**Background**

Gift and home shops want a hurricane lantern for indoor decoration, with warm electric light instead of oil and flame. Customers will stand it on a shelf or hang it on a wall. They expect to handle it like an oil lantern, so its familiar details should move. A wall hook comes with it.

**Goals**

- The lantern shows a filler and a wick control. Both turn, though they serve no fuel.
- One thumb raises the glass by at least 10 mm with no more than 10 N. The glass stays up until it is released.
- The glass and bulb come out by hand, without tools, whether the lantern stands or hangs. No pull exceeds 12 N.
- Once switched on, it lights for 6 hours at the same time each day.
- One set of cells gives 40 lit hours, with the lamp current never below half its starting value.
- Cells and switch are out of sight but reached without tools.

**Constraints**

- Volume: 50,000 a year.
- Size, without the carrying handle: at most 170 mm wide, 130 mm deep and 300 mm high.
- Mass with cells, without the wall hook: 0.40 to 0.55 kg, so that it does not feel like a toy.
- Hand room under the raised carrying handle: at least 50 mm, with the glass up or down.
- Hanging, the lantern and hook carry 20 N in total without a lasting bend.
- The controls that move the glass take 30 N at the end of their travel without damage.
- Cells: two AAA, each up to 10.5 mm across and 44.5 mm long.
- Bulb: E10 screw base, 3 V, 0.06 W, 28 mm across, standing 33 mm above its holder.
- The hook is fixed with 4 mm wood screws.
- Use is indoors and dry.

# The design

## What the lantern has to bear

The lantern weighs about 4.6 N, so the 20 N hanging load is a little over four times its weight. Each side of the handle takes 10 N. The harder case is a 30 N push on a thin lever that has reached its stop. The layout is settled by something else: a 28 mm bulb stands inside a glass that has to come out.

## Getting the glass past the bulb

1. **The body is painted sheet steel, 0.4 mm thick.** A moulded ABS body with 1.5 mm walls has about half the mass per area (1.6 against 3.1 kg/m²) and would need ballast to reach 0.40 kg.

2. **The glass tips out backwards.** The bulb's top is 56 mm above the glass's seat. Lifting the glass straight off needs at least that stroke. With the chimney pulled up that far, the lantern would stand 268 + 56 = 324 mm high, which is over the limit.

3. **The bulb tips with the glass.** With a fixed bulb, the lower front edge of the glass would swing up into it. I therefore stand the bulb on a pedestal on the globe plate. Plate, pedestal and guard wires form a basket that turns about a bar 25 mm behind the axis.

4. **The chimney is sprung and rises 26 mm.** The glass's upper front edge swings on a 104 mm radius. It passes under the chimney's back rim at about 164.8 mm above the table, and the raised rim is at 168.4 mm. A 23 mm stroke would leave only about 0.5 mm, and a slightly taller glass would strike the steel rim and could chip and cut. The glass may be 1 mm too tall and 1 mm too wide at its mouth. It can also sit 0.5 mm forward on its seat, and the basket 2.75 mm forward on its bar. Together these lengthen the radius to about 107 mm and bring the edge to 167.9 mm, still under the rim as drawn.

5. **One spring clamps everything.** It is 1.5 mm wire, 59.4 mm outside, with 3 active coils. Its rate is 0.086 N/mm, and 58 mm of compression gives 5.0 N on the glass. At full stroke it gives 7.2 N. With the raised parts, the pull on the ring is about 8 N.

6. **A wire stay holds the tipped basket.** At 70 degrees its nose catches under the collar. The glass's mouth still points 20 degrees upward, so the glass does not fall out. It slides 60 mm to clear bulb and guards.

7. **The hook holds the lantern's axis 218 mm from the wall.** After that 60 mm slide, the glass reaches about 165 mm behind the axis, so it can be taken out with the lantern hanging.

## Raising the glass with a thumb

8. **A crank turns in the right tube and in a plate fixed to the left one.** Its middle bar is 22.5 mm behind and 10.65 mm below its pivot. A turn of 37 degrees lifts the plate by 22.5 sin 37° + 10.65 (1 − cos 37°) = 15.7 mm. At the start, about 7 N on 22.5 mm against a thumb at 36 mm asks for 4.4 N.

9. **A slotted catch plate is both stop and latch.** The lever lands on the slot's foot, which takes the load in the plane of the 1 mm sheet. Pushed 2.5 mm sideways, it sits under an undercut tooth, where the spring keeps it.

10. **The crank is 2.5 mm spring steel.** At the stop the thumb is 45 mm beyond the slot: 30 N × 45 mm / 1.53 mm³ = 880 MPa. S355 wire would stay bent.

## Hanging it by thin sheet

11. **Each side tube is two pressed halves with a folded seam.** A round pipe would need separate ears for the bail. Here the ears are part of the flanges, and ribs stiffen the sheet.

12. **The bail is 3 mm S355 wire.** Even without sideways support from the ears, its middle sees 10 N × 59 mm / 2.65 mm³ = 223 MPa. A hump in the middle centres it on the hook.

13. **The hook is 10 × 6 mm S355 bar.** The arm puts 20 N × 215 mm = 4,300 N·mm into the leg. At the countersunk upper hole the section modulus is about 24 mm³, so the stress is about 180 MPa.

## Six hours of light from two small cells

14. **The cells feed the lamp in series, so far without a boost stage.** The lamp takes 0.06 W / 3 V = 20 mA. A boost stage would hold the light steadier as the cells run down. I left it out for a simpler board, but the fading misses the 40 hours, so the timer board must get a boost stage that holds the lamp current. At 20 mA the lamp alone takes 0.06 W × 40 h = 2.4 Wh, nearly all that two AAA cells hold, so a discharge test has to set a lower current. It must stay above 11 mA, because fresh cells pass straight through the stage and still start the lamp near 22 mA.

15. **A controller counts a crystal.** It gives 6 hours on and 18 off. Cells, board and switch sit in an ABS box in the recessed bottom. The door and switch stay at least 2.5 mm above the table.

## How each family is made

- **Tank, chamber, chimney, collar, pedestal:** DC01, drawn in stages and then pierced. Walls open toward the mouth.
- **Bottom, cap, globe plate:** DC01, shallow draws with turned or curled rims.
- **Filler neck and cap:** drawn cups with a coarse round thread rolled in.
- **Tube halves:** pressed, trimmed and pierced; the wide flanges fold over the plain half.
- **Catch plate, straps, contacts:** progressive dies, which repay their cost at this volume.
- **Bail, ring, guards, key, stay, crank:** wire former, so only straights and arcs.
- **Springs:** coiled with closed ends.
- **Box, door, socket bush:** ABS in two-plate moulds. Windows under the barbs avoid side slides.
- **Hook:** flat bar bent cold, drilled and painted black.
- **Timer board:** FR4 with tracks on one side.
- **Bought:** glass (at most 1 mm over in height and mouth width), bulb, E10 holder, slide switch, controller, crystal, cells, cable tie and screws.

## Order of assembly

1. Flange the filler neck into the tank. Lay in the wick key, weld its strap and fit the collar.
2. Weld the stay in the pedestal. Thread the catch plate on the crank, curl the plate's tab round the bar, then weld on pedestal and guards.
3. Pass chimney and spring into the chamber, emboss the chimney's ribs and weld on the cap with its ring.
4. Seam the tubes. In a jig, join tank, lift, tubes and chamber, and weld the catch plate's tabs into the left tube.
5. Seam in the bottom and close the bail's eyes through the ears.
6. Paint the lantern as one and work its joints free. Paint the filler cap separately.
7. Glue in the lamp holder with its bush, tie the leads to the stay and screw in the bulb.
8. Pull the ring, tip the basket, slide in the glass and swing it upright.
9. Fit contacts and timer board to the battery box, solder the leads and snap the box in. Add cells, door and filler cap.

## Check against the brief

- **Filler and wick control turn:** met. The cap has three turns of thread, and the key turns under its strap.
- **Glass raised 10 mm and held, 10 N:** about 13 mm when latched and 5 N by estimate; to be tested. The crank lifts 25 mm behind the centre, so the glass may tilt within its play.
- **Glass and bulb out by hand, 12 N:** about 8 N by calculation; to be tested. The pull exceeds the lantern's weight, so the other hand must hold it down while it tips the basket. The ring must be pulled fully, because the largest glass allowed passes with only about 0.5 mm to spare. That leaves out the height error of the welded frame and the chimney. It has to be added up before release, and the stroke lengthened if it takes up the 0.5 mm. A glass beyond its limits could still strike the steel rim, chip and cut, so height and mouth are gauged on delivery.
- **6 hours each day:** to be tested. The timer board carries the controller and its crystal; its smallest parts are not drawn.
- **40 hours at half current or more:** missed. The lamp glows for an estimated 40 hours, but starts near 22 mA and falls below 10 mA in the later part.
- **Cells and switch hidden, no tools:** met on a shelf. On a lantern hung above eye level the switch's knob shows from below, so this stays open: the knob needs a cover that opens by hand, or the buyer has to say whether it may show.
- **50,000 a year:** the press, wire and moulding tools suit it. Whether welding, painting and assembly keep pace is not shown; their station times have to be worked out.
- **Size:** met at 151 × 114 × 268 mm with the ring upright, and 294 mm high with the chimney pulled up.
- **Mass:** met by calculation. The 0.65 kg total less 0.18 kg of hook leaves 0.47 kg.
- **Hand room of 50 mm:** met, with 76 mm and still 60 mm at full glass lift.
- **20 N hanging:** bail and hook stay below 355 MPa. The tubes' tack welds are to be tested. With one screw in the upper hole, the pull on it is 20 × 218 / 57 = 76 N, so the wall fixing needs testing too.
- **30 N on the controls:** the crank holds by calculation, with 880 MPa against about 1,000 MPa (0.7 × 1,460 MPa) for the weakest drawn spring wire of its size. The thumb is then 53 mm in front of the pivot and the slot only 7.6 mm, so the slot's foot sees 30 × 53 / 7.6 = 210 N. The catch plate and its welds, the ring's strap and the chimney's tabs are to be tested.
- **AAA cells, E10 bulb, 4 mm screws:** met. Each cell has 10.7 mm of width and 49.3 mm between the contact plates, which leaves the spring 4.8 mm beside the longest cell. The holder has the E10 thread. The hook's holes are 4.5 mm.
- **Indoor, dry use:** met with painted steel. Nothing is sealed.

## Fading light

The model that follows still has a board without the boost stage. Its circuit has to be worked out, and the discharge test has to set the current it holds. Until then the lantern isn't released.

design.py (build123d, millimetres) builds the pieces and their assembly, and ends with product, the parts list, where each made piece names the folder of its shop programs. Its other words: bodies: what moves as one, the first standing still; joins: how the copies of a body hold; joints: a tree, each at 0 in the pose drawn; after: joints that move first; holds_by: the pair that keeps a setting, or hand, or load; stops: copies that meet at the end of a range; followers: pushed along until they touch; springs: their two ends; cables: drawn only; order: each copy with the way it comes from, and how far; show: about six seconds of the product at work; stands: false if it is held, hung or bolted down; mounted: what a wall, door or bench holds; comes_out: pulls right out; slack: loose by nature, but captive; pushed: stays until it is moved on; limbs: a latch, tab or flap that bends as part of its piece; carries: the load of its use; yearly: how many are made in a year; spec: the ratings, loads, sizes and flows of such a product; turn: leaves its place by turning. Part 1 of 2:

FILE: design.py
"""Battery LED hurricane lantern, hanging from a wall hook."""
from math import copysign, cos, radians, sin, sqrt, tan

from build123d import *


T, STRAP_T = 0.4, 0.5  # body sheet, and sheet of the small brackets
PLAY = 0.3  # in painted joints

# Levels above the foot
TANK_TOP, BOSS_TOP, COLLAR_TOP, CHAMBER_TOP, CHIMNEY_TOP = 48.5, 53, 63, 212, 227.6
RECESS = 6  # underside of the bottom

# Drawn shells are rows of (radius, height, corner radius) on the upper face, from the axis outward.
# Tank and bottom
FOOT_R, TANK_R, COLLAR_R, BEAD = 57, 50.3, 22.5, 2.6
BOSS_R = COLLAR_R - T - 0.1  # the collar slips over the boss and stands on its fillet
DOME = ((0, BOSS_TOP, 0), (BOSS_R, BOSS_TOP, 3 * T), (BOSS_R, TANK_TOP, 2 * T), (26.5, TANK_TOP, 8), (39, 43, 28), (47.5, 34.5, 1.5), (TANK_R, 33, 2.5), (TANK_R, 20, 0))
FOOT = [DOME[-1], (TANK_R, 12.5, 2), (55, 8.5, 6), (55.2, BEAD, 0.5), (FOOT_R, BEAD, 1.2), (FOOT_R, 0, 1.2), (54.5, 0, 0)]
TANK_HOLE = [(4.5, 0, 0), (4.5, 17, 3), (-15, 17, 13), (-15, -19.5, 14), (4.5, -19.5, 3)]  # passes the stay and the leads
BOTTOM = [(0, RECESS + T, 0), (47, RECESS + T, 2), (51.5, BEAD - T, 2), (FOOT_R - T, BEAD - T, 0.8), (FOOT_R - T, 1.2, 0)]

# Filler
FILLER = Pos(0, -38, 37) * Rot(17, 0, 0)
SEAT = [(0, 0, 0), (12.4, 0, 1.2), (20.5, 14, 0)]
NECK_R, SEAT_HOLE = 10.2, 16
PITCH, TURNS, THREAD_RISE = 2.5, 3, 0.4
HEAD_R, HEAD_H, KNURLS = 13.4, 4.4, 36

# Collar, pedestal and globe plate, from the collar's top. The pedestal is the burner's cone: it stands on the plate, so the lamp rises and tips with the globe
THROAT_R, THROAT_H, POST_R, POST_H, CONE_R = 12.9, 3, 8.5, 26.5, 13  # the throat's taper centres the plate
COLLAR = [(THROAT_R, THROAT_H, 0), (THROAT_R + 2, 0, 2 * T), (17.8, 0, 2), (COLLAR_R, -4.5, 6), (COLLAR_R, TANK_TOP + T - COLLAR_TOP, 0)]
PEDESTAL = [(POST_R, POST_H, 0), (POST_R, 17.5, 1), (CONE_R, 13.5, 7), (CONE_R, 4.5, 2), (15.7, 2 * T, 1), (22.5, 2 * T, 0)]  # the flange is spot-welded on the plate
WICK_SLOT, WICK_SLOT_Z, WICK_SLOT_TURN = (6, 7), 16, 40
PLATE_R, GLOBE_SEAT = 35.5, 4.5
PLATE = [(0, T, 0), (28.2, T, 1.5), (30, GLOBE_SEAT, 0.9), (32.9, GLOBE_SEAT, 0.5), (33.1, 7.2, 1), (PLATE_R, 7.2, 1.2), (PLATE_R, 4.8, 1), (PLATE_R - 1.4, 4.8, 0)]
PLATE_HOLE = 31
AIR_HOLE, AIR_HOLE_R, AIR_HOLES = 3, 24.5, 8

# Wick key: it turns under a strap on the tank's boss, and its head runs in a window there
KEY_D, KEY_TURN, KEY_FROM, KEY_REACH, KEY_HEAD, KEY_HEAD_H = 2, -38, 11, 56, 4, 1.5

# Chamber, chimney and cap, each from its seat at the top
CHIMNEY_R, CHIMNEY_H, CAP_R = 27.5, 82.6, 34
STROKE, SINK = 26, 1.5  # the chimney's travel above and below its place on the globe
SLEEVE = ((0, 0, 0), (31.3, 0, 1.8), (31.3, -10.6, 1.4), (32.7, -12, 1.4), (32.7, -25.5, 0))
CHAMBER = [*SLEEVE[:-1], (32.7, -27, 3), (39.3, -31.5, 1.5), (39.3, -33.8, 1), (37.7, -33.8, 0)]
CAP_H, CAP_STEP = 7.5, 2.9
CAP = [(0, CAP_H, 0), (13, CAP_H, 20), (23, CAP_STEP, 2), (26.5, CAP_STEP, 6), (32, T, 2), (CAP_R, T, 1), (CAP_R, -3 * T, 0)]
LAP_R = 19  # the chimney's shoulder nests in the cap from here outward, and is spot-welded to it
CHIMNEY = [(CHIMNEY_R, CAP_STEP - T, 2.4), (CHIMNEY_R, -71.6, 3), (34.3, -76.6, 3.5), (34.6, -CHIMNEY_H, 0.8), (37.7, -CHIMNEY_H, 1.3),
           (37.7, -CHIMNEY_H - 2.6, 0.85), (36.8, -CHIMNEY_H - 2.6, 0)]
CHIMNEY_TURN = 61
WINDOW_DEPTH, WINDOW_H, WINDOW_R, WINDOW_Z, WINDOWS = 3.8, 9.2, 3, -7.2, 4
RIB_R, RIB_H, RIB_TOP = 2.6, 1, -1  # ribs between the windows; their feet land on the rim of the chamber's hole when the globe is out
RIB_LOW = CHAMBER_TOP + SINK - CHIMNEY_TOP + sqrt(RIB_R**2 - (RIB_R - RIB_H + PLAY) ** 2) - RIB_R
VENT, VENT_Z, VENTS = 5, -62.6, 10
TAB_W, TAB_R, TAB_Z, TAB_GAP = 22, 31.6, -53.1, 1  # two spring seats, which end the stroke at the chamber's step
SPRING_WIRE, SPRING_D, SPRING_COILS, SPRING_FREE = 1.5, 59.4, 3, 95
SPRING_L = CHAMBER_TOP - T - CHIMNEY_TOP - TAB_Z
RING_D, RING_H, RING_LEAN, STRAP_W, STRAP_L, STRAP_GRIP = 2, 31, 22, 7, 14, 0.04

# Globe, from its seat
GLOBE_H, GLASS = CHIMNEY_TOP - CHIMNEY_H - T - COLLAR_TOP - GLOBE_SEAT, 1.8
GLOBE_NECK = [(33.4, GLOBE_H + 3, 0), (33.4, GLOBE_H, 0.4)]  # stands in the chimney's foot
GLOBE = [*GLOBE_NECK, (36.3, GLOBE_H, 0.7), (36.3, 72.5, 4), (42, 62, 30), (41.5, 24, 45), (32.4, 8, 4), (32.4, 0, 0)]

# Guard wire, from the collar's top: (angle from its crest, radius, extra radius where it crosses outside, height, bend radius)
GUARD_D, GUARD_TURN = 1.8, 38  # at each crossing the inner wire lies on the glass
GUARD = [(15, 48.2, 0, 60, 36), (45, 46.2, 0, 54.5, 36), (75, 44.5, 1.9, 45, 36), (105, 43.7, 2, 33.5, 36), (132, 41.3, 1, 22, 30),
         (155, PLATE_R + GUARD_D / 2, 0, 11, 4), (155, PLATE_R + GUARD_D / 2, 0, 4.8, 0)]

# Side tubes: centre line, and pressed section as (across, height, corner radius)
TUBE_TOP, TUBE_LOW, TUBE_X, TUBE_LEAN = 197, 39, 49.2, 7.3
TUBE = [(26, TUBE_TOP, 0), (TUBE_X, TUBE_TOP, 16), (TUBE_X + (TUBE_TOP - TUBE_LOW) * tan(radians(TUBE_LEAN)), TUBE_LOW, 26), (18, TUBE_LOW, 0)]
FLANGE, HEM, SHOULDER = 9.2, 1.2, 6
RIBBED = [(1.4, 7.4, 1.5), (2.9, SHOULDER, 1), (6.5, SHOULDER, 2), (7.1, T, 0.6), (FLANGE, T, 0)]
BEADED, BEAD_X = [(1.8, 8.2, 2), (3.3, 6.8, 0.6), (7.2, 6.8, 2.6), (7.8, T, 0.6), (FLANGE, T, 0)], (32.9, 35)  # the bead that bears on the chamber
SECTION, BEAD_SECTION = ([(-x, y, r) for x, y, r in half[::-1]] + half for half in (RIBBED, BEADED))
PORT_HALF = [(0, 7.8, 0), (0.9, 7.2, 0.5), (6.1, 6.6, 2.1), (6.1, 2.95, 0.9), (7.5, 1.45, 1.6), (7.5, -1.45, 1.6), (6.1, -2.95, 0.9), (6.1, -6.6, 2.1), (0.9, -7.2, 0.5)]  # (y, z) of the hole for a tube's end
PORT, PORT_LIP = PORT_HALF + [(-y, -z, r) for y, z, r in PORT_HALF], 1
NICKS = (86, 156)
# What is trimmed off the ends: the body passes through the tank's wall and ends flush inside the chamber's, the flanges stop outside
TOP_END = [(15, 210, 0), (31.3, 210, 0), (31.3, TUBE_TOP + 7.4, 0.3), (30.9, TUBE_TOP + 7.4, 0), (30.9, 201.5, 3), (31.7, 199.5, 3), (31.7, 191.5, 1),
           (32.2, 190.5, 1), (32.2, TUBE_TOP - 7.4, 0), (32.7, TUBE_TOP - 7.4, 0.3), (32.7, 184, 0), (15, 184, 0)]
LOW_END = [(15, 50, 0), (25.5, 50, 0), (34, TUBE_LOW + 8, 0.3), (34, TUBE_LOW + 7.4, 0.3), (28.4, TUBE_LOW + 7.4, 0), (38.2, 41.7, 10), (47.9, 32, 0), (51.5, 32, 0.3), (51.5, 25, 0), (15, 25, 0)]
EAR_X, EAR_Z, EAR_R, EAR_HOLE, EAR_BLEND = 59, 195, 6, 6, 2.5

# Globe lift
CRANK_D, CRANK_Y, CRANK_Z, BEARING_X, BAR_Y, LEVER_X, SWING, LATCH = 2.5, 2.5, 72, 58.5, 25, -51.5, 37, 2.5
CRANK_R, CRANK_HOLE = 2 * CRANK_D, 2.9  # bend radius of the spring wire; its bearings
HINGE_W, HINGE_R, HINGE_SLOT = 12, 1.5, 2.5  # the plate's tab that is curled round the crank, with room for its swing
BAR_Z = COLLAR_TOP - 2 * HINGE_R + CRANK_D / 2 + 0.1
THROW_Y, DROP = BAR_Y - CRANK_Y, BAR_Z - CRANK_Z
LIFT = THROW_Y * sin(radians(SWING)) + DROP * (cos(radians(SWING)) - 1)
HINGE = [(BAR_Y + 1, 0, 0), (BAR_Y - HINGE_R, 0, HINGE_R), (BAR_Y - HINGE_R, -2 * HINGE_R, HINGE_R), (BAR_Y + HINGE_SLOT + HINGE_R, -2 * HINGE_R, HINGE_R), (BAR_Y + HINGE_SLOT + HINGE_R, -0.7, 0)]
# The basket tips back by TIP, clear of the chimney; there the nose of its stay catches under the collar's top
TIP, SLIDE_OUT, STAY_D, STAY_KNEE, STAY_NOSE = 70, 60, 2, -9.5, -18
# Catch plate, from the crank's bearing: outlines of its web (y, z) and of its slotted leg (x, z)
WEB_X, CATCH_T, CATCH_LOW, CATCH_HIGH, FOLD_R, LEG_Y = -43.6, 1, -14, 36, 2, T - SHOULDER
WEB = [(LEG_Y + FOLD_R, CATCH_LOW, 0), (2, CATCH_LOW, 3), (8, -5, 6), (8, 30, 4), (2, CATCH_HIGH, 2), (LEG_Y + FOLD_R, CATCH_HIGH, 0)]
SLOT = [(-9.9, 22, 0.5), (-9.4, 22.6, 0.5), (-6.3, 24.3, 2), (-2.9, 27, 1.6), (-2.9, 22, 1), (-6.2, 19, 1),
        (-6.2, 1.3, 0.4), (-4.1, 2.1, 0.8), (-4.1, -1.8, 1.2), (-9.7, -1.8, 1.2), (-10.4, 3.5, 0.5)]  # the lever comes down level on the foot; the tooth is undercut, so that the load draws it in
SLIT_Z, SLIT_W, LIP_X = -5, 1.2, 6.4
CATCH_TABS, TAB_LAP = ((22, 34), (-8.5, -2.5)), 4.4  # heights of two tabs, which pass through slits in the tube and are welded under both its shoulders

# Bail and wall hook
BAIL_D, EYE_R, BAIL_H, HUMP = 3, 4, 152, 32
EYE_Z = EAR_Z + (EAR_HOLE - BAIL_D) / 2 - 0.1 + EYE_R
EYE = [(-2.6, 8.5, 0), (-EYE_R, 1, EYE_R), (-EYE_R, -EYE_R, EYE_R), (EYE_R, -EYE_R, EYE_R), (EYE_R, 1, EYE_R), (0, 11, 6)]
HOOK_T, HOOK_W, HOOK_BEND = 6, 10, 13
SCROLL_R, SCROLL_ARC, WALL_Y, HOOK_ARM, HOOK_END = 17, 300, 218, 18, -82
HANG_Z = EYE_Z + BAIL_H - HOOK_W / 2 * tan(radians(HUMP)) - BAIL_D / 2 / cos(radians(HUMP))  # where the hump lies on the scroll
HOOK_Z = HANG_Z + SCROLL_R - HOOK_T
HOOK_HOLES, HOOK_HOLE = (-25, -70), 4.5  # for 4 mm wood screws

# Lamp: the bulb's cap and its holder have the E10 thread
BULB_D, BULB_Z, E10_D, E10_PITCH, HOLDER_D, HOLDER_H, BUSH_RIM, GLUE = 28, 19, 9.5, 1.81, 12, 12, 1, 0.1
LAMP_TAG, LAMP_TAG_PITCH = (2.5, 0.5, 4), 6
LEAD_D, TIE_W, TIE_T = 1.1, 2.5, 1  # a cable tie holds the lamp's leads on the stay

# Battery box for two AAA cells (10.5 x 44.5), from the underside of the bottom
WALL, DRAFT = 1.5, 1
OPENING, BOX_LIP = (72, 56, 11), 3
CELL_D, CELL_L, CELL_PITCH, CELL_Z = 10.3, 44.3, 11.8, 5.5
COIL_WIRE, COIL_D, COIL_TURNS, COIL_FREE, COIL_L = 0.4, 3.8, 6, 8.5, 5  # bears within the 4.3 mm minus contact of an AAA cell (IEC LR03)
BAY_L, BAY_W, BAY_H, BAY_Y = CELL_L + COIL_L + 2 * T, 22.6, 11, -8
HATCH_FROM, HATCH_TO, HATCH_W, DOOR_SWING = -29.5, 34, 23, 35
CLASP_H, BARB, CATCH_GAP, CLASP_BEND, PRELOAD = 12, 0.8, 0.25, 9, 0.04
BOX_SPRING, DOOR_SPRING = (8, 1.1), (12, 1.6)  # width and thickness of the U springs
CONTACT_W, CONTACT_H, TAG_W, TAG_L = 9.6, 8.7, 2.6, 4
CONTACT = [(T, 0, 0), (T, -CONTACT_H, 2 * T), (T - 1.7, -CONTACT_H - 2, 0)]  # its lip leads the cell in
BOARD_L, BOARD_W, BOARD_T, BOARD_Y, BOARD_Z, POST_X = 50, 14, 1.6, 13.6, 5.6, 21
PAD_X, PAD_Y, POST_HOLE = 15.5, 1.8, 2.4
SWITCH, KNOB, THROW = (8.6, 4.3, 4.7), (2, 2, 4), 2
CONTROLLER, CRYSTAL, CHIP_X = (4.9, 6, 1.75), (3.2, 1.5, 0.9), 9  # on the board's upper side, either side of the switch's lugs
UP, DOWN = (Align.CENTER, Align.CENTER, Align.MIN), (Align.CENTER, Align.CENTER, Align.MAX)


def curve(rows):
    """A line through rows of (x, y, radius) or (x, y, z, radius), rounded at its corners."""
    points = [Vector(*row[:-1]) for row in rows]
    edges, start = [], points[0]
    for a, b, c, row in zip(points, points[1:], points[2:] + points[-1:], rows[1:]):
        way = (b - a).normalized()
        reach = row[-1] and row[-1] * tan(radians(way.get_angle(c - b)) / 2)
        assert (b - way * reach - start).dot(way) > -1e-4, row
        if (b - way * reach - start).length > 1e-4:
            edges.append(Edge.make_line(start, b - way * reach))
        start = b + (c - b).normalized() * reach if reach else b
        if reach:
            edges.append(Edge.make_tangent_arc(b - way * reach, way, start))
    return Wire(edges)


def shifted(rows, d):
    """The rows moved d to their right."""
    ways = [(Vector(*b[:2]) - Vector(*a[:2])).normalized() for a, b in zip(rows, rows[1:])]
    moved = []
    for (x, y, r), u, v in zip(rows, ways[:1] + ways, ways + ways[-1:]):
        mitre = (u + v) * (d / (1 + u.dot(v)))
        moved.append((x + mitre.Y, y - mitre.X, r and max(r + d * copysign(1, u.cross(v).Z), 0)))
    return moved


def outline(rows):
    """The face inside the rows; the first of them is a sharp corner."""
    face = Face(curve([*rows, rows[0]]))
    return face if face.normal_at().Z > 0 else -face


def strip(rows, t=T):
    """Section of a sheet that lies to the right of the rows."""
    return outline(rows + shifted(rows, t)[::-1])


def turned(section):
    with BuildPart() as body:
        with BuildSketch(Plane.XZ):
            add(section)
        revolve(axis=Axis.Z)
    return body.part


def room(rows, inset=0):
    """What a shell encloses, down to the last of its rows."""
    *inner, (r, z, _) = shifted(rows, inset)
    return turned(outline([*inner, (r, z, 0), (0, z, 0)]))


def swept(section, path):
    """A section, drawn as (to the left, up), run along a line in the XY plane."""
    return Solid.sweep(Plane(path @ 0, x_dir=Vector(0, 0, 1).cross(path % 0), z_dir=path % 0) * section, path)


def wire(d, rows):
    path = curve(rows)
    with BuildPart() as bent:
        with BuildSketch(Plane(path @ 0, z_dir=path % 0)):
            Circle(d / 2)
        sweep(path=path)
    return bent.part


def polar(r, angle):
    return r * cos(radians(angle)), r * sin(radians(angle))


def ports(z, grow=0):
    """The way of the two tubes through a wall."""
    with BuildPart() as both:
        with BuildSketch(Plane.YZ):
            with Locations((0, z)):
                add(outline(PORT))
            if grow:
                offset(amount=grow)
        extrude(amount=FOOT_R, both=True)
    return both.part


def port_lips():
    """The lips that are turned out of the tank round the tubes' ends."""
    with BuildPart() as lips:
        add(room(DOME, -PORT_LIP))
        add(room(DOME, T / 2), mode=Mode.SUBTRACT)
        add(ports(TUBE_LOW, T), mode=Mode.INTERSECT)
    return lips.part


def dome(inset):
    """What the tank's upper part encloses, with the filler's seat sunk into it."""
    with BuildPart() as body:
        add(room(DOME, inset))
        add(FILLER * room(SEAT, inset), mode=Mode.SUBTRACT)
    return body.part


KEY_WINDOW = [(*tuple(Vector(KEY_FROM + x, side * (KEY_HEAD + PLAY) / 2).rotate(Axis.Z, KEY_TURN))[:2], 0) for side in (1, -1) for x in (-PLAY / 2, KEY_HEAD_H + PLAY / 2)[::side]]


def make_tank(foot=FOOT, plunged=True):
    with BuildPart() as tank:
        add(dome(0))
        add(dome(T), mode=Mode.SUBTRACT)
        add(turned(strip(foot)))
        if plunged:
            add(port_lips())
            add(ports(TUBE_LOW), mode=Mode.SUBTRACT)
        with BuildSketch(Plane.XY.offset(BOSS_TOP)):
            add([outline(TANK_HOLE), outline(KEY_WINDOW)])
        extrude(amount=-1, mode=Mode.SUBTRACT)
        with Locations(FILLER):
            Hole(SEAT_HOLE / 2, 1)
    return tank.part


def make_bottom():
    with BuildPart() as bottom:
        add(turned(strip(BOTTOM)))
        with BuildSketch(Plane.XY.offset(RECESS)):
            RectangleRounded(*OPENING)
        extrude(amount=T, mode=Mode.SUBTRACT)
    return bottom.part


def rolled_thread(r, start):
    """A sheet sleeve with a round thread: an off-centre ring that turns as it rises."""
    with BuildSketch(Plane.XY.offset(start)) as ring:
        with Locations((THREAD_RISE, 0)):
            Circle(r)
            Circle(r - T, mode=Mode.SUBTRACT)
    return Solid.extrude_linear_with_rotation(ring.sketch.face(), (0, 0, start), (0, 0, TURNS * PITCH), TURNS * 360)


NECK_FOOT = [(SEAT_HOLE / 2 + 1, -2 * T, 0), (SEAT_HOLE / 2 - T - 0.1, -2 * T, 1.2 * T), (SEAT_HOLE / 2 - T - 0.1, T, 1.2 * T), (NECK_R + THREAD_RISE + 0.1, T, 0)]


def make_filler_neck():
    with BuildPart() as neck:
        add(turned(strip(NECK_FOOT)))
        add(rolled_thread(NECK_R, T))
    return neck.part


FILLER_HEAD = [(0, HEAD_H - 0.5, 0), (11, HEAD_H - 0.5, 1), (11.7, HEAD_H, 1), (HEAD_R, HEAD_H, 1.2), (HEAD_R, 0, 1.4), (9, 0, 0)]
SKIRT_R = NECK_R + PLAY + T


def make_filler_cap():
    with BuildPart() as cap:
        with Locations((0, 0, T + TURNS * PITCH)):
            add(turned(strip(FILLER_HEAD)))
            with Locations((THREAD_RISE, 0)):
                Hole(NECK_R + 0.1, 1)
            with Locations((0, 0, HEAD_H / 2)), PolarLocations(HEAD_R, KNURLS):
                Box(0.5, 1.1, 2.2)  # the knurl is embossed, not solid
        add(rolled_thread(SKIRT_R, T))
    return cap.part


KEY_Z = BOSS_TOP + KEY_D / 2
KEY_NOTCH = [(-1.5, -15, 0), (-1.5, KEY_Z + 1.5 - COLLAR_TOP, 1.4), (1.5, KEY_Z + 1.5 - COLLAR_TOP, 1.4), (1.5, -15, 0)]


def make_collar():
    with BuildPart() as collar:
        add(turned(strip(COLLAR)))
        split(bisect_by=Plane.XY.offset(THROAT_H - T), keep=Keep.BOTTOM)
        with BuildSketch(Plane.YZ):
            add(outline(KEY_NOTCH))
        extrude(amount=COLLAR_R, mode=Mode.SUBTRACT)
    return collar.part


KEY = [(KEY_FROM, 0, 0, 0), *[(KEY_REACH, *row) for row in [(0, 0, 2.5), (6, 0, 2.5), (6, -5.5, 3), (-5.8, -5.5, 6.5), (-5.8, 8.5, 6.5), (5, 8.5, 6), (8.5, 2.8, 0)]]]


def make_wick_key():
    with BuildPart() as key:
        add(wire(KEY_D, KEY))
        with BuildSketch(Plane.YZ.offset(KEY_FROM)):
            Circle(KEY_HEAD / 2)
        extrude(amount=KEY_HEAD_H)
    return key.part


def make_pedestal():
    with BuildPart() as pedestal:
        add(turned(strip(PEDESTAL)))
        with BuildSketch(Plane.XZ):
            with Locations((0, WICK_SLOT_Z)):
                SlotOverall(*WICK_SLOT[::-1], rotation=90)
        extrude(amount=CONE_R + 1, both=True, mode=Mode.SUBTRACT)
    return pedestal.part


def untipped(y, z):
    """Where a point of the tipped basket lies when the basket is upright."""
    bar = Vector(0, BAR_Y, BAR_Z - COLLAR_TOP)
    return tuple(bar + (Vector(0, y, z) - bar).rotate(Axis.X, TIP))

STAY_Y, STAY_Z = CONE_R - T - STAY_D / 2 - 0.02, -T - STAY_D / 2  # its ends lie on the cone's wall, its nose under the collar's top
STAY = [(0, -STAY_Y, 10, 0), (0, -STAY_Y, 4, 3), (*untipped(STAY_KNEE, STAY_Z), 3), (*untipped(STAY_NOSE - 0.5, STAY_Z), 2.5), (*untipped(STAY_NOSE - 0.5, STAY_Z - 5), 2.5),
        (*untipped(STAY_KNEE, STAY_Z - 5), 3), (0, 8, -4, 3), (0, STAY_Y, 4, 3), (0, STAY_Y, 10, 0)]


def make_basket_stay():
    return wire(STAY_D, STAY)


def make_cable_tie():
    with BuildPart() as tie:
        with BuildSketch():
            SlotOverall(STAY_D + 2 * (LEAD_D + TIE_T), STAY_D + 2 * TIE_T)
            with Locations((0, STAY_D + TIE_T / 2)):
                Rectangle(4, 3)
            SlotOverall(STAY_D + 2 * LEAD_D, STAY_D, mode=Mode.SUBTRACT)
        extrude(amount=TIE_W / 2, both=True)
    return tie.part

def make_socket_bush():
    """A flanged cup, drawn mouth down; the holder stands on its floor, keyed by its tags"""
    bore, r, draft = HOLDER_D / 2 + GLUE, POST_R - T - GLUE, HOLDER_H * tan(radians(DRAFT / 2))
    with BuildPart() as bush:
        add(turned(outline([(bore + draft, 0, 0), (POST_R, 0, 0), (POST_R, BUSH_RIM, 0), (r, BUSH_RIM, 0), (r - draft, HOLDER_H + WALL, 1), (0, HOLDER_H + WALL, 0), (0, HOLDER_H, 0), (bore, HOLDER_H, 0)])))
        with Locations((0, 0, HOLDER_H)):
            Box(LAMP_TAG[0] + PLAY, LAMP_TAG_PITCH + LAMP_TAG[1] + PLAY, WALL, align=UP, mode=Mode.SUBTRACT)
    return bush.part


def make_lamp_holder():
    with BuildPart() as holder:  # E10 thread
        Cylinder(HOLDER_D / 2, HOLDER_H, align=DOWN)
        Hole(E10_D / 2, HOLDER_H - 3)
        with Locations((0, 0, -HOLDER_H)), GridLocations(0, LAMP_TAG_PITCH, 1, 2):
            Box(*LAMP_TAG, align=DOWN)
    return holder.part


def make_bulb():
    with BuildPart() as bulb:  # E10 cap and hollow glass as one solid
        with Locations((0, 0, 3 - HOLDER_H)):
            Cylinder(E10_D / 2, HOLDER_H, align=UP)
        with Locations((0, 0, 1)):
            Cylinder(5.4, 6, align=UP)
        with Locations((0, 0, BULB_Z)):
            Sphere(BULB_D / 2)
    return bulb.part


def make_globe():
    return turned(strip(GLOBE, GLASS))


AIR_PLACES = [polar(AIR_HOLE_R, 360 * (k + 0.5) / AIR_HOLES) for k in range(AIR_HOLES)]


def make_globe_plate(rows=PLATE, tab=HINGE):
    with BuildPart() as plate:
        add(turned(strip(rows)))
        with BuildSketch():
            Circle(PLATE_HOLE / 2)
            Rectangle(HINGE_W + 2 * TAB_GAP, BAR_Y, align=(Align.CENTER, Align.MIN))
            with Locations(*AIR_PLACES):
                Circle(AIR_HOLE / 2)
        extrude(amount=T, mode=Mode.SUBTRACT)
        add(bent_strip(tab, HINGE_W, T))
    return plate.part


GUARD_WIRE = [(*polar(r, 180 + a), z, bend) for a, r, _, z, bend in GUARD[::-1]] + [(*polar(r + out, 180 - a), z, bend) for a, r, out, z, bend in GUARD]


def make_guard_wire():
    return wire(GUARD_D, GUARD_WIRE)


def bent_strip(rows, width, t):
    with BuildPart() as bent:
        with BuildSketch(Plane.YZ):
            add(strip(rows, t))
        extrude(amount=width / 2, both=True)
    return bent.part


BAR_X = HINGE_W / 2 + 3  # the bends beside the tab keep the basket in the middle
CRANK_BENDS = [(42.5, 0, 0), (33, 6, DROP), (BAR_X, THROW_Y, DROP), (-BAR_X, THROW_Y, DROP), (-33, 6, DROP), (-41, 0, 0), (LEVER_X, 0, 0),
               (LEVER_X, -7.5, 4.7), (LEVER_X, -7.5, 21), (LEVER_X + 4, -36, 41), (LEVER_X - 8.4, -36, 41)]
CRANK = [(BEARING_X + 4, 0, 0, 0), *[(*corner, CRANK_R) for corner in CRANK_BENDS], (LEVER_X - 1.8, -17, 27.2, 0)]


def make_crank():
    return wire(CRANK_D, CRANK)


def tube_x(z):
    """The tube's centre line at a height."""
    return TUBE_X + (TUBE_TOP - z) * tan(radians(TUBE_LEAN))


UPPER_TAB, LOWER_TAB = ([(-tube_x(CRANK_Z + z) - TAB_LAP - WEB_X, z, 0.5) for z in tab[::-1]] for tab in CATCH_TABS)
LEG = [(-FOLD_R, CATCH_HIGH, 0), (-7, CATCH_HIGH, 3), (-9, UPPER_TAB[0][1], 1), *UPPER_TAB, *SLOT, (-14, SLOT[-1][1], 0.5), (-14.8, LOWER_TAB[0][1], 0.5), *LOWER_TAB,
       (-15, LOWER_TAB[1][1], 0.5), (-12, CATCH_LOW, 3), (-FOLD_R, CATCH_LOW, 0)]


def make_catch_plate():
    with BuildPart() as catch:
        with BuildSketch(Plane.YZ):
            add(outline(WEB))
            with Locations((CRANK_Y, 0)):
                Circle(CRANK_HOLE / 2, mode=Mode.SUBTRACT)
        extrude(amount=-CATCH_T)
        with BuildSketch(Plane.XZ.offset(-LEG_Y)):
            add(outline(LEG))
        extrude(amount=-CATCH_T)
        with BuildSketch(Plane.XY.offset(CATCH_LOW)):
            with Locations((0, LEG_Y)):
                add(strip([(0, FOLD_R, 0), (0, 0, FOLD_R), (-FOLD_R, 0, 0)], CATCH_T))
        extrude(amount=CATCH_HIGH - CATCH_LOW)
    return catch.part


def slits(reach):
    """Outlines round the catch plate's tabs, out to reach from the tube's centre line."""
    return [[(tube_x(CRANK_Z + z) - x, CRANK_Z + z, 0) for x, z in ((TAB_LAP - 1, low - 0.1), (reach, low - 0.1), (reach, high + 0.1), (TAB_LAP - 1, high + 0.1))] for low, high in CATCH_TABS]


AT_TANK, AT_CHAMBER = Rot(-90, 0, 0), Rot(-90, 0, 0) * Pos(0, 0, CHAMBER_TOP)  # as they lie to a tube half in its die


def below(rows):
    return outline([*rows, (rows[-1][0], -10, 0), (rows[0][0], -10, 0)])


def along_bead(section, inset=0):
    return swept(section, Edge.make_line((BEAD_X[0] + inset, TUBE_TOP), (BEAD_X[1] - inset, TUBE_TOP)))


def tube_hem(section):
    """A section of sheet that runs along both flanges and round the ear, with reliefs."""
    with BuildPart() as hem:
        add(swept(section, curve(shifted(TUBE, -FLANGE))))
        add(swept(section, curve(shifted(TUBE, FLANGE)[::-1])))
        with Locations((EAR_X, EAR_Z)):
            Cylinder(EAR_R + 1.5, 4, mode=Mode.SUBTRACT)
        with Locations(*[(FOOT_R, z) for z in NICKS]):
            Box(FOOT_R, 1.5, 4, mode=Mode.SUBTRACT)
        add([AT_TANK * room(DOME, -PORT_LIP - T), AT_CHAMBER * Cylinder(BEAD_X[1] + T, 60, mode=Mode.PRIVATE)], mode=Mode.SUBTRACT)
        add(swept(section, Edge.make_circle(EAR_R, Plane((EAR_X, EAR_Z, 0), x_dir=(1, 0, 0), z_dir=(0, 0, -1)), -115, 50)))
    return hem.part


def tube_half(fold=None, opened=True):
    """Half a side tube, lying as pressed: y runs up the lantern. With a fold it is the lower half."""
    with BuildPart() as half:
        add(swept(strip(SECTION), curve(TUBE)))
        add(along_bead(outline(BEAD_SECTION + shifted(SECTION, T)[::-1])))
        add(along_bead(below(shifted(BEAD_SECTION, T)), T), mode=Mode.SUBTRACT)
        with BuildSketch() as ear:
            add(strip(shifted(TUBE, -FLANGE), 1))
            with Locations((EAR_X, EAR_Z)):
                Circle(EAR_R)
            add(strip(shifted(TUBE, 1 - FLANGE), FLANGE), mode=Mode.SUBTRACT)
            fillet(ear.vertices().sort_by_distance((EAR_X + EAR_R, EAR_Z + EAR_R / 2))[:2], EAR_BLEND)
        extrude(amount=T)
        if fold:
            mirror(about=Plane.XY, mode=Mode.REPLACE)
            add(tube_hem(strip(fold)))
            with Locations((BEARING_X, CRANK_Z, -CRANK_Y)):  # the crank's bearing
                Cylinder(CRANK_HOLE / 2, 8, rotation=(0, 90, 0), mode=Mode.SUBTRACT)
            with BuildSketch(Plane.XY.offset(SLIT_Z)):
                add([outline(slit) for slit in slits(8)])
            extrude(amount=SLIT_W, mode=Mode.SUBTRACT)
            if opened:  # the corner over each slit is lifted level with the shoulder
                extrude([Pos(0, 0, LEG_Y) * outline(slit) for slit in slits(8)], SLIT_Z - LEG_Y, mode=Mode.SUBTRACT)
                extrude([Pos(0, 0, LEG_Y) * outline(lip) for lip in slits(LIP_X)], -T)
        with Locations((EAR_X, EAR_Z)):
            Cylinder(EAR_HOLE / 2, 4, mode=Mode.SUBTRACT)
        with BuildSketch():
            add([outline(TOP_END), outline(LOW_END)])
        extrude(amount=10, both=True, mode=Mode.SUBTRACT)
    return half.part


FOLD = [(-HEM, 2 * T, 0), (1.5 * T, 2 * T, 1.5 * T), (1.5 * T, -T, 1.5 * T), (-0.1, -T, 0)]


def make_plain_tube_half():
    return tube_half()


def make_seamed_tube_half():
    return tube_half(FOLD)


def make_chamber(rows=CHAMBER):
    with BuildPart() as chamber:
        add(turned(strip(rows)))
        Hole(CHIMNEY_R + PLAY, 1)
        add(ports(TUBE_TOP - CHAMBER_TOP), mode=Mode.SUBTRACT)
    return chamber.part


TAB = [(CHIMNEY_R - T, TAB_Z - 1, 0), (CHIMNEY_R - T, TAB_Z, 2 * T), (TAB_R, TAB_Z, 0)]
TAB_L = curve(shifted(TAB, T / 2)).length
TAB_CUT = [(x * (TAB_W / 2 + gap), TAB[0][1] + h, 0) for x, gap, h in ((1, 0, 0), (1, TAB_GAP, 0), (1, TAB_GAP, TAB_L + TAB_GAP), (-1, TAB_GAP, TAB_L + TAB_GAP),
                                                                       (-1, TAB_GAP, 0), (-1, 0, 0), (-1, 0, TAB_L), (1, 0, TAB_L))]
CONE_TOP, CONE_FOOT = shifted(CAP, T)[1:3]
LAP = [(LAP_R, CONE_FOOT[1] + (CONE_TOP[1] - CONE_FOOT[1]) * (CONE_FOOT[0] - LAP_R) / (CONE_FOOT[0] - CONE_TOP[0]), 0), CONE_FOOT]
WINDOW_TURNS = [360 * k / WINDOWS for k in range(WINDOWS)]
VENT_TURNS = [360 * k / VENTS - 180 / WINDOWS for k in range(VENTS)]


def facing(angle):
    """An upright plane through the axis that looks toward angle."""
    return Plane.YZ.rotated((0, 0, angle))


def spring_tabs():
    with BuildPart() as tabs:
        with BuildSketch(Plane.YZ):
            with Locations((0, TAB_Z)):
                Rectangle(TAB_W, TAB_W)
        extrude(amount=CAP_R, both=True)
        add(turned(strip(TAB)), mode=Mode.INTERSECT)
    return tabs.part


def ribs(inset):
    """What the ribs enclose."""
    r = RIB_R - inset
    with BuildPart() as solid:
        with PolarLocations(CHIMNEY_R + RIB_H - RIB_R, WINDOWS, 180 / WINDOWS):
            add(turned(outline([(0, RIB_LOW + inset, 0), (r, RIB_LOW + inset, r), (r, RIB_TOP - inset, r), (0, RIB_TOP - inset, 0)])))
        Cylinder(CHIMNEY_R - T / 2 - inset, CHIMNEY_H, mode=Mode.SUBTRACT)
    return solid.part


def make_chimney(rows=CHIMNEY, formed=True):
    with BuildPart() as chimney:
        add(turned(strip(LAP + rows)))
        with BuildSketch(*map(facing, WINDOW_TURNS)):
            with Locations((CHIMNEY_R, WINDOW_Z)):
                RectangleRounded(2 * WINDOW_DEPTH, WINDOW_H, WINDOW_R)
        extrude(amount=CHIMNEY_R, both=True, mode=Mode.SUBTRACT)
        with BuildSketch(Plane.YZ):
            add(outline(TAB_CUT[1:5] if formed else TAB_CUT))
        extrude(amount=CHIMNEY_R + 1, both=True, mode=Mode.SUBTRACT)
        with BuildSketch(*map(facing, VENT_TURNS)):
            with Locations((0, VENT_Z)):
                Circle(VENT / 2)
        extrude(amount=CHIMNEY_R + 1, mode=Mode.SUBTRACT)
        if formed:
            add([spring_tabs(), ribs(0)])
            add(ribs(T), mode=Mode.SUBTRACT)
    return chimney.part


def coil(outer, d, length):
    with BuildPart() as spring:
        Cylinder(outer / 2, length, align=UP)
        Cylinder(outer / 2 - d, length, align=UP, mode=Mode.SUBTRACT)
    return spring.part


def make_chimney_spring():
    return coil(SPRING_D, SPRING_WIRE, SPRING_L)


def make_cap():
    return turned(strip(CAP))


STRAP_Y = (RING_D - STRAP_GRIP) / 2 + STRAP_T  # its cheeks pinch the wire, which stays as it is turned
STRAP_HALF = [(STRAP_Y, RING_D + STRAP_T, 2 * STRAP_T), (STRAP_Y, STRAP_T, STRAP_T), (STRAP_L / 2, STRAP_T, 0)]
STRAP = [(-y, z, r) for y, z, r in STRAP_HALF[::-1]] + STRAP_HALF


def make_ring_strap():
    return bent_strip(STRAP, STRAP_W, STRAP_T)


RING = [(side * x, 0, z, r) for side in (1, -1) for x, z, r in [(0.3, 0, 0), (6, 0, 2.5), (11.2, RING_H, 9.4)][::side]]


def make_lift_ring():
    return wire(RING_D, RING)


def bail_rows(eye=EYE):
    half = [(EAR_X, y, z, r) for y, z, r in eye] + [(54.3, 0, BAIL_H - 13, 27), (9, 0, BAIL_H - 9 * tan(radians(HUMP)), 12)]
    return [*half, (0, 0, BAIL_H, 6), *[(-x, y, z, r) for x, y, z, r in half[::-1]]]


def make_bail(eye=EYE):
    return wire(BAIL_D, bail_rows(eye))


SCROLL_MID, ARM_Z, LEG_MID = SCROLL_R - HOOK_T / 2, HOOK_ARM - HOOK_T / 2, WALL_Y - HOOK_T / 2
SCROLL = [(*polar(SCROLL_MID / cos(radians(SCROLL_ARC / 6)), -SCROLL_ARC * k / 6), SCROLL_MID) for k in (1, 3, 5)]
HOOK = [(LEG_MID, HOOK_END, 0), (LEG_MID, ARM_Z, HOOK_BEND), (SCROLL_MID, ARM_Z, HOOK_BEND), *SCROLL, (*polar(SCROLL_MID, -SCROLL_ARC), 0)]


def make_wall_hook():
    with BuildPart() as hook:
        add(bent_strip(shifted(HOOK, -HOOK_T / 2), HOOK_W, HOOK_T))
        with Locations(Plane.XZ.offset(HOOK_T - WALL_Y)), Locations(*[(0, z) for z in HOOK_HOLES]):
            CounterSinkHole(HOOK_HOLE / 2, 4, HOOK_T, 90)
    return hook.part


def make_wall_screw():
    with BuildPart() as screw:
        add(turned(outline([(0, 0, 0), (4, 0, 0), (2, -2, 0), (2, -20.2, 0), (0, -25, 0)])))
        with PolarLocations(0, 2, angular_range=180):
            Box(4.2, 0.9, 1.5, align=DOWN, mode=Mode.SUBTRACT)
    return screw.part


def clasp(width, t, catch, tail, solid=False):
    """A U spring whose barb hooks over an edge at y = 0, z = catch; solid fills it down to z = 0."""
    outside = [(-3.5 - 2 * t, -WALL, 0), (-3.3 - 2 * t, CLASP_H, 0.8 + t), (-1.5, CLASP_H, 0.8 + t), (-0.3, catch + 3, 0), (BARB, catch + 0.5, 0), (BARB, catch, 0)]
    inside = [(-0.2, catch, 0), (-0.3, -tail, 0), (-0.2 - t, -tail, 0), (-1.5 - t, CLASP_H - t, 0.8), (-3.3 - t, CLASP_H - t, 0.8), (-3.5 - t, -WALL, 0)]
    with BuildPart() as spring:
        with BuildSketch(Plane.YZ):
            add(outline(outside + ([(BARB, -WALL, 0)] if solid else inside)))
        extrude(amount=width, both=True)
        with BuildSketch(Plane.XZ):
            add(outline([(side * x, z, 0) for side in (1, -1) for x, z in [(width / 2 - 0.1, -5), (width / 2, 0), (width / 2 - 0.5, CLASP_H + 1)][::side]]))
        extrude(amount=width, both=True, mode=Mode.INTERSECT)
    return spring.part


def clasp_window(width, t):
    """The opening in which a U spring's free leg moves."""
    return outline([(side * (width / 2 + 1.2), y, 0) for side in (1, -1) for y in (-3.6 - t, BARB + PLAY)[::side]])


BOX_CLASPS = [Rot(0, 0, a) * Pos(0, OPENING[1] / 2) for a in (0, 180)]
DOOR_CLASP = Pos(HATCH_TO + 0.2 + PRELOAD, BAY_Y) * Rot(0, 0, -90)  # its leg presses on the hatch's edge
CELL_YS = [BAY_Y - CELL_PITCH / 2, BAY_Y + CELL_PITCH / 2]


def bay(wall):
    """The cells' room, grown by wall."""
    grow = 2 * (wall + BAY_H * tan(radians(DRAFT)))
    with BuildPart() as block:
        with BuildSketch():
            with Locations((0, BAY_Y)):
                RectangleRounded(BAY_L + grow, BAY_W + grow, 0.6 + wall)
        extrude(amount=BAY_H + wall, taper=DRAFT)
    return block.part

def make_battery_box():
    length, width, r = OPENING
    with BuildPart() as box:
        with BuildSketch():
            RectangleRounded(length - PLAY, width - PLAY, r)
            RectangleRounded(length - PLAY - 2.4, width - PLAY - 2.4, r - 1.2, mode=Mode.SUBTRACT)
            Rectangle(BOX_SPRING[0] + 4, width, mode=Mode.SUBTRACT)
            with Locations((length / 2, BAY_Y)):
                Rectangle(8, DOOR_SPRING[0] + 4, mode=Mode.SUBTRACT)
        extrude(amount=2)
        with BuildSketch():
            RectangleRounded(length + 2 * BOX_LIP, width + 2 * BOX_LIP, r + BOX_LIP)
            with Locations(((HATCH_FROM + HATCH_TO) / 2, BAY_Y)):
                RectangleRounded(HATCH_TO - HATCH_FROM, HATCH_W, 0.6, mode=Mode.SUBTRACT)
            with Locations(*BOX_CLASPS):
                add(clasp_window(*BOX_SPRING), mode=Mode.SUBTRACT)
            with Locations((0, BOARD_Y)):
                RectangleRounded(KNOB[0] + THROW + 1, KNOB[1] + 0.8, 0.5, mode=Mode.SUBTRACT)
        extrude(amount=-WALL)
        add(bay(WALL))
        add(bay(0), mode=Mode.SUBTRACT)
        with Locations((0, BAY_Y)):  # room for the contacts' lips
            Box(BAY_L + 3 * WALL, BAY_W - 0.6, BAY_H - CONTACT_H + T, align=UP, mode=Mode.SUBTRACT)
        with BuildSketch(Plane.XY.offset(BAY_H)):
            with Locations((0, BAY_Y)):
                Rectangle(36, 1.2)
        extrude(amount=-7, taper=DRAFT)
        with Locations((0, BAY_Y, BAY_H)), GridLocations(BAY_L - 1, CELL_PITCH, 2, 2):
            Box(1, TAG_W + 0.2, WALL, align=UP, mode=Mode.SUBTRACT)
        with Locations(*BOX_CLASPS):
            add(clasp(*BOX_SPRING, T + CATCH_GAP, WALL))
        with Locations((0, BOARD_Y)), GridLocations(2 * POST_X, 0, 2, 1):
            Cone(2.5, 2.4, BOARD_Z, align=UP)
            with Locations((0, 0, BOARD_Z)):
                Hole(0.85, BOARD_Z)
    return box.part

def make_battery_door():
    with BuildPart() as door:
        with BuildSketch(Plane.XZ.offset(-BAY_Y)):
            add(outline([(HATCH_FROM, 0, 0), (HATCH_FROM + 1.3, -WALL, 0), (HATCH_TO - PLAY, -WALL, 0), (HATCH_TO - PLAY, 0, 0)]))
        extrude(amount=HATCH_W / 2 - PLAY, both=True)
        with BuildSketch(DOOR_CLASP):
            add(clasp_window(*DOOR_SPRING))
        extrude(amount=-WALL, mode=Mode.SUBTRACT)
        with Locations(*[(HATCH_FROM, y) for y in CELL_YS]):
            Box(4.4, 5, 1.3, align=UP)
        with Locations(DOOR_CLASP):
            add(clasp(*DOOR_SPRING, CATCH_GAP, 3.5))
    return door.part


TAG = [(0, 0, 0), (0, WALL + T, 2 * T), (TAG_L, WALL + T, 0)]


def contact(width, tags, tag=TAG):
    """A plate that stands against the end of the bay, its tags folded over the roof."""
    with BuildPart() as plate:
        add(bent_strip(CONTACT, width, T))
        with GridLocations(CELL_PITCH, 0, tags, 1):
            add(bent_strip(tag, TAG_W, T))
    return plate.part


def make_contact():
    return contact(CONTACT_W, 1)


def make_bridge_contact():
    return contact(CONTACT_W + CELL_PITCH, 2)


def make_cell_spring():
    return coil(COIL_D, COIL_WIRE, COIL_L)


def make_cell():
    with BuildPart() as cell:
        Cylinder(CELL_D / 2, CELL_L - 1.2, align=UP)
        chamfer(cell.edges().filter_by(GeomType.CIRCLE), 0.4)
        Cylinder(1.85, CELL_L, align=UP)
    return cell.part


def make_timer_board():
    with BuildPart() as board:
        Box(BOARD_L, BOARD_W, BOARD_T, align=UP)
        with GridLocations(2 * POST_X, 0, 2, 1):
            Hole(POST_HOLE / 2)
        with GridLocations(8.2, 0, 2, 1):
            Hole(0.75)  # for the lugs of the switch
    return board.part


def make_board_screw():
    return turned(outline([(0, 1.8, 0), (2.1, 1.8, 0.8), (2.1, 0, 0), (1.1, 0, 0), (1.1, -4.7, 0), (0.2, -6.5, 0), (0, -6.5, 0)]))


def make_switch():
    with BuildPart() as switch:
        Box(*SWITCH, align=DOWN)
        with Locations((0, 0, -SWITCH[2])):
            Box(KNOB[0] + THROW, KNOB[1] + 0.1, 2, align=UP, mode=Mode.SUBTRACT)
    return switch.part


def make_switch_slider():
    with BuildPart() as slider:
        Box(KNOB[0], KNOB[1], KNOB[2] + 2, align=DOWN)
    return slider.part


def make_controller():
    with BuildPart() as controller:
        Box(*CONTROLLER, align=UP)
    return controller.part


def make_crystal():
    with BuildPart() as crystal:
        Box(*CRYSTAL, align=UP)
    return crystal.part


BOX_AT, ON_COLLAR = Pos(0, 0, RECESS), Pos(0, 0, COLLAR_TOP)
LAMP_Z, RING_Z, TO_KEY = COLLAR_TOP + POST_H + GLUE + BUSH_RIM, CHIMNEY_TOP + CAP_H + RING_D / 2, Rot(0, 0, KEY_TURN)
STAY_TOP, STAY_FOOT = (Vector(*row[:3]) for row in STAY[1:3])
TIE_AT = ON_COLLAR * Plane(STAY_TOP + (STAY_FOOT - STAY_TOP) / 4, x_dir=(1, 0, 0), z_dir=STAY_TOP - STAY_FOOT).location
CELLS = [BOX_AT * Pos(0, y, CELL_Z) * Rot(0, a, 0) * Pos(0, 0, T - BAY_L / 2) for y, a in zip(CELL_YS, (-90, 90))]

if __name__ == "__main__":
    plain, seamed, guard, plate = make_plain_tube_half(), make_seamed_tube_half(), make_guard_wire(), make_contact()
    cell, cell_spring, screw, strap = make_cell(), make_cell_spring(), make_board_screw(), make_ring_strap()
    assembly = Compound(children=[
        Pos(0, 0, HOOK_Z) * make_wall_hook(),  # Wall hook-1
        Pos(0, WALL_Y - HOOK_T, HOOK_Z + HOOK_HOLES[0]) * Rot(90, 0, 0) * make_wall_screw(),  # Wall screw-1
        Pos(0, 0, EYE_Z) * make_bail(),  # Bail-1
        Pos() * make_tank(),  # Tank-1
        Pos() * make_bottom(),  # Bottom-1
        FILLER * make_filler_neck(),  # Filler neck-1
        FILLER * make_filler_cap(),  # Filler cap-1
        ON_COLLAR * TO_KEY * make_collar(),  # Collar-1
        Pos(0, 0, KEY_Z) * TO_KEY * make_wick_key(),  # Wick key-1
        *[Rot(0, 0, a) * Rot(90, 0, 0) * plain for a in (0, 180)],  # Plain tube half
        *[Rot(0, 0, a) * Rot(90, 0, 0) * seamed for a in (0, 180)],  # Seamed tube half
        Pos(WEB_X, 0, CRANK_Z) * make_catch_plate(),  # Catch plate-1
        Pos(0, CRANK_Y, CRANK_Z) * make_crank(),  # Crank-1
        Pos(0, 0, CHAMBER_TOP) * make_chamber(),  # Chamber-1
        Pos(0, 0, CHIMNEY_TOP) * Rot(0, 0, CHIMNEY_TURN) * make_chimney(),  # Chimney-1
        Pos(0, 0, CHIMNEY_TOP + TAB_Z) * make_chimney_spring(),  # Chimney spring-1
        Pos(0, 0, CHIMNEY_TOP) * make_cap(),  # Cap-1
        Pos(0, 0, CHIMNEY_TOP + CAP_H) * strap,  # Ring strap-1
        TO_KEY * Pos(KEY_FROM + KEY_HEAD_H + PLAY / 2 + STRAP_W / 2, 0, BOSS_TOP) * strap,  # Ring strap-2
        Pos(0, 0, RING_Z) * Rot(-RING_LEAN, 0, 0) * make_lift_ring(),  # Lift ring-1
        ON_COLLAR * make_globe_plate(),  # Globe plate-1
        *[ON_COLLAR * Rot(0, 0, GUARD_TURN + a) * guard for a in (0, 180)],  # Guard wire
        ON_COLLAR * Pos(0, 0, GLOBE_SEAT) * make_globe(),  # Globe-1
        ON_COLLAR * Rot(0, 0, WICK_SLOT_TURN) * make_pedestal(),  # Pedestal-1
        ON_COLLAR * make_basket_stay(),  # Basket stay-1
        TIE_AT * make_cable_tie(),  # Cable tie-1
        Pos(0, 0, LAMP_Z) * Rot(180, 0, 0) * make_socket_bush(),  # Socket bush-1
        Pos(0, 0, LAMP_Z) * make_lamp_holder(),  # Lamp holder-1
        Pos(0, 0, LAMP_Z) * make_bulb(),  # Bulb-1
        BOX_AT * make_battery_box(),  # Battery box-1
        BOX_AT * make_battery_door(),  # Battery door-1
        *[BOX_AT * Pos(-BAY_L / 2, y, BAY_H) * Rot(0, 0, -90) * plate for y in CELL_YS],  # Contact
        BOX_AT * Pos(BAY_L / 2, BAY_Y, BAY_H) * Rot(0, 0, 90) * make_bridge_contact(),  # Bridge contact-1
        *[place * cell_spring for place in CELLS],  # Cell spring
        *[place * Pos(0, 0, COIL_L) * cell for place in CELLS],  # Cell
        BOX_AT * Pos(0, BOARD_Y, BOARD_Z + BOARD_T) * Rot(180, 0, 0) * make_timer_board(),  # Timer board-1
        *[BOX_AT * Pos(x, BOARD_Y, BOARD_Z + BOARD_T) * screw for x in (-POST_X, POST_X)],  # Board screw
        BOX_AT * Pos(0, BOARD_Y, BOARD_Z) * make_switch(),  # Switch-1
        BOX_AT * Pos(THROW / 2, BOARD_Y, BOARD_Z - SWITCH[2] + 2) * make_switch_slider(),  # Switch slider-1
        BOX_AT * Pos(CHIP_X, BOARD_Y, BOARD_Z + BOARD_T) * make_controller(),  # Controller-1
        BOX_AT * Pos(-CHIP_X, BOARD_Y, BOARD_Z + BOARD_T) * make_crystal(),  # Crystal-1
    ])

MUSTARD, X, Y, Z = "#c4963c paint", [1, 0, 0], [0, 1, 0], [0, 0, 1]


def made(material, finish, *names, **words):
    return {name: {"folder": name.lower().replace(" ", "_"), "material": material, "finish": finish, **words} for name in names}


def put(name, way=None, travel=0, **words):
    return {"put": [name], **({"from": way, "travel": travel} if way else {}), **words}


def back(way):
    return [-v for v in way]


FILLER_AXIS, DOOR_WAY = list(FILLER.z_axis.direction), [cos(radians(DOOR_SWING)), 0, -sin(radians(DOOR_SWING))]
TIPPED, AT_GUARDS = [0, sin(radians(TIP)), cos(radians(TIP))], [*polar(90, GUARD_TURN - 90), 0]
BASKET = ["Globe plate-1", "Guard wire-1", "Guard wire-2", "Pedestal-1", "Basket stay-1", "Cable tie-1", "Socket bush-1", "Lamp holder-1"]
TOP = ["Chimney-1", "Cap-1", "Ring strap-1"]
RAISED = {name: [0, 0, STROKE] for name in TOP + ["Lift ring-1"]}
FRAME = ["Tank-1", "Bottom-1", "Filler neck-1", "Collar-1", "Ring strap-2", "Plain tube half-1", "Plain tube half-2", "Seamed tube half-1", "Seamed tube half-2", "Catch plate-1",
         "Chamber-1", "Chimney spring-1", "Battery box-1", "Contact-1", "Contact-2", "Bridge contact-1",
         "Cell spring-1", "Cell spring-2", "Cell-1", "Cell-2", "Timer board-1", "Board screw-1", "Board screw-2", "Switch-1", "Controller-1", "Crystal-1"]

# Leads from the cells' tags to the board, and from the board up to the lamp holder; a loop in the tank pays out as the basket tips
BOARD_TOP, TAG_TOP, LAMP_TAGS = RECESS + BOARD_Z + BOARD_T, RECESS + BAY_H + WALL + T, LAMP_Z - HOLDER_H - LAMP_TAG[2]
LEADS = [[["frame", [TAG_L - 1 - BAY_L / 2, y, TAG_TOP], [0, 1, 2]], ["frame", [-PAD_X, BOARD_Y + side * PAD_Y, BOARD_TOP + 10], [0, 1, -1]], ["frame", [-PAD_X, BOARD_Y + side * PAD_Y, BOARD_TOP], back(Z)]]
         for y, side in zip(CELL_YS, (-1, 1))]
LEADS += [[["frame", [PAD_X, BOARD_Y + side * PAD_Y, BOARD_TOP], Z], ["frame", [20, 2 * side - 22, 26], back(X)], ["frame", [-20, 2 * side - 20, 26], [-1, 1, 0]], ["frame", [2 * side, -8, TANK_TOP - 6], Z],
           ["basket", list((TIE_AT * Pos(side * (STAY_D + LEAD_D) / 2, 0)).position), list(TIE_AT.z_axis.direction)], ["basket", [0, side * LAMP_TAG_PITCH / 2, LAMP_TAGS], [1, 0, 2]]] for side in (-1, 1)]

product = {
    "name": "Battery LED hurricane lantern",
    "yearly": 50000,
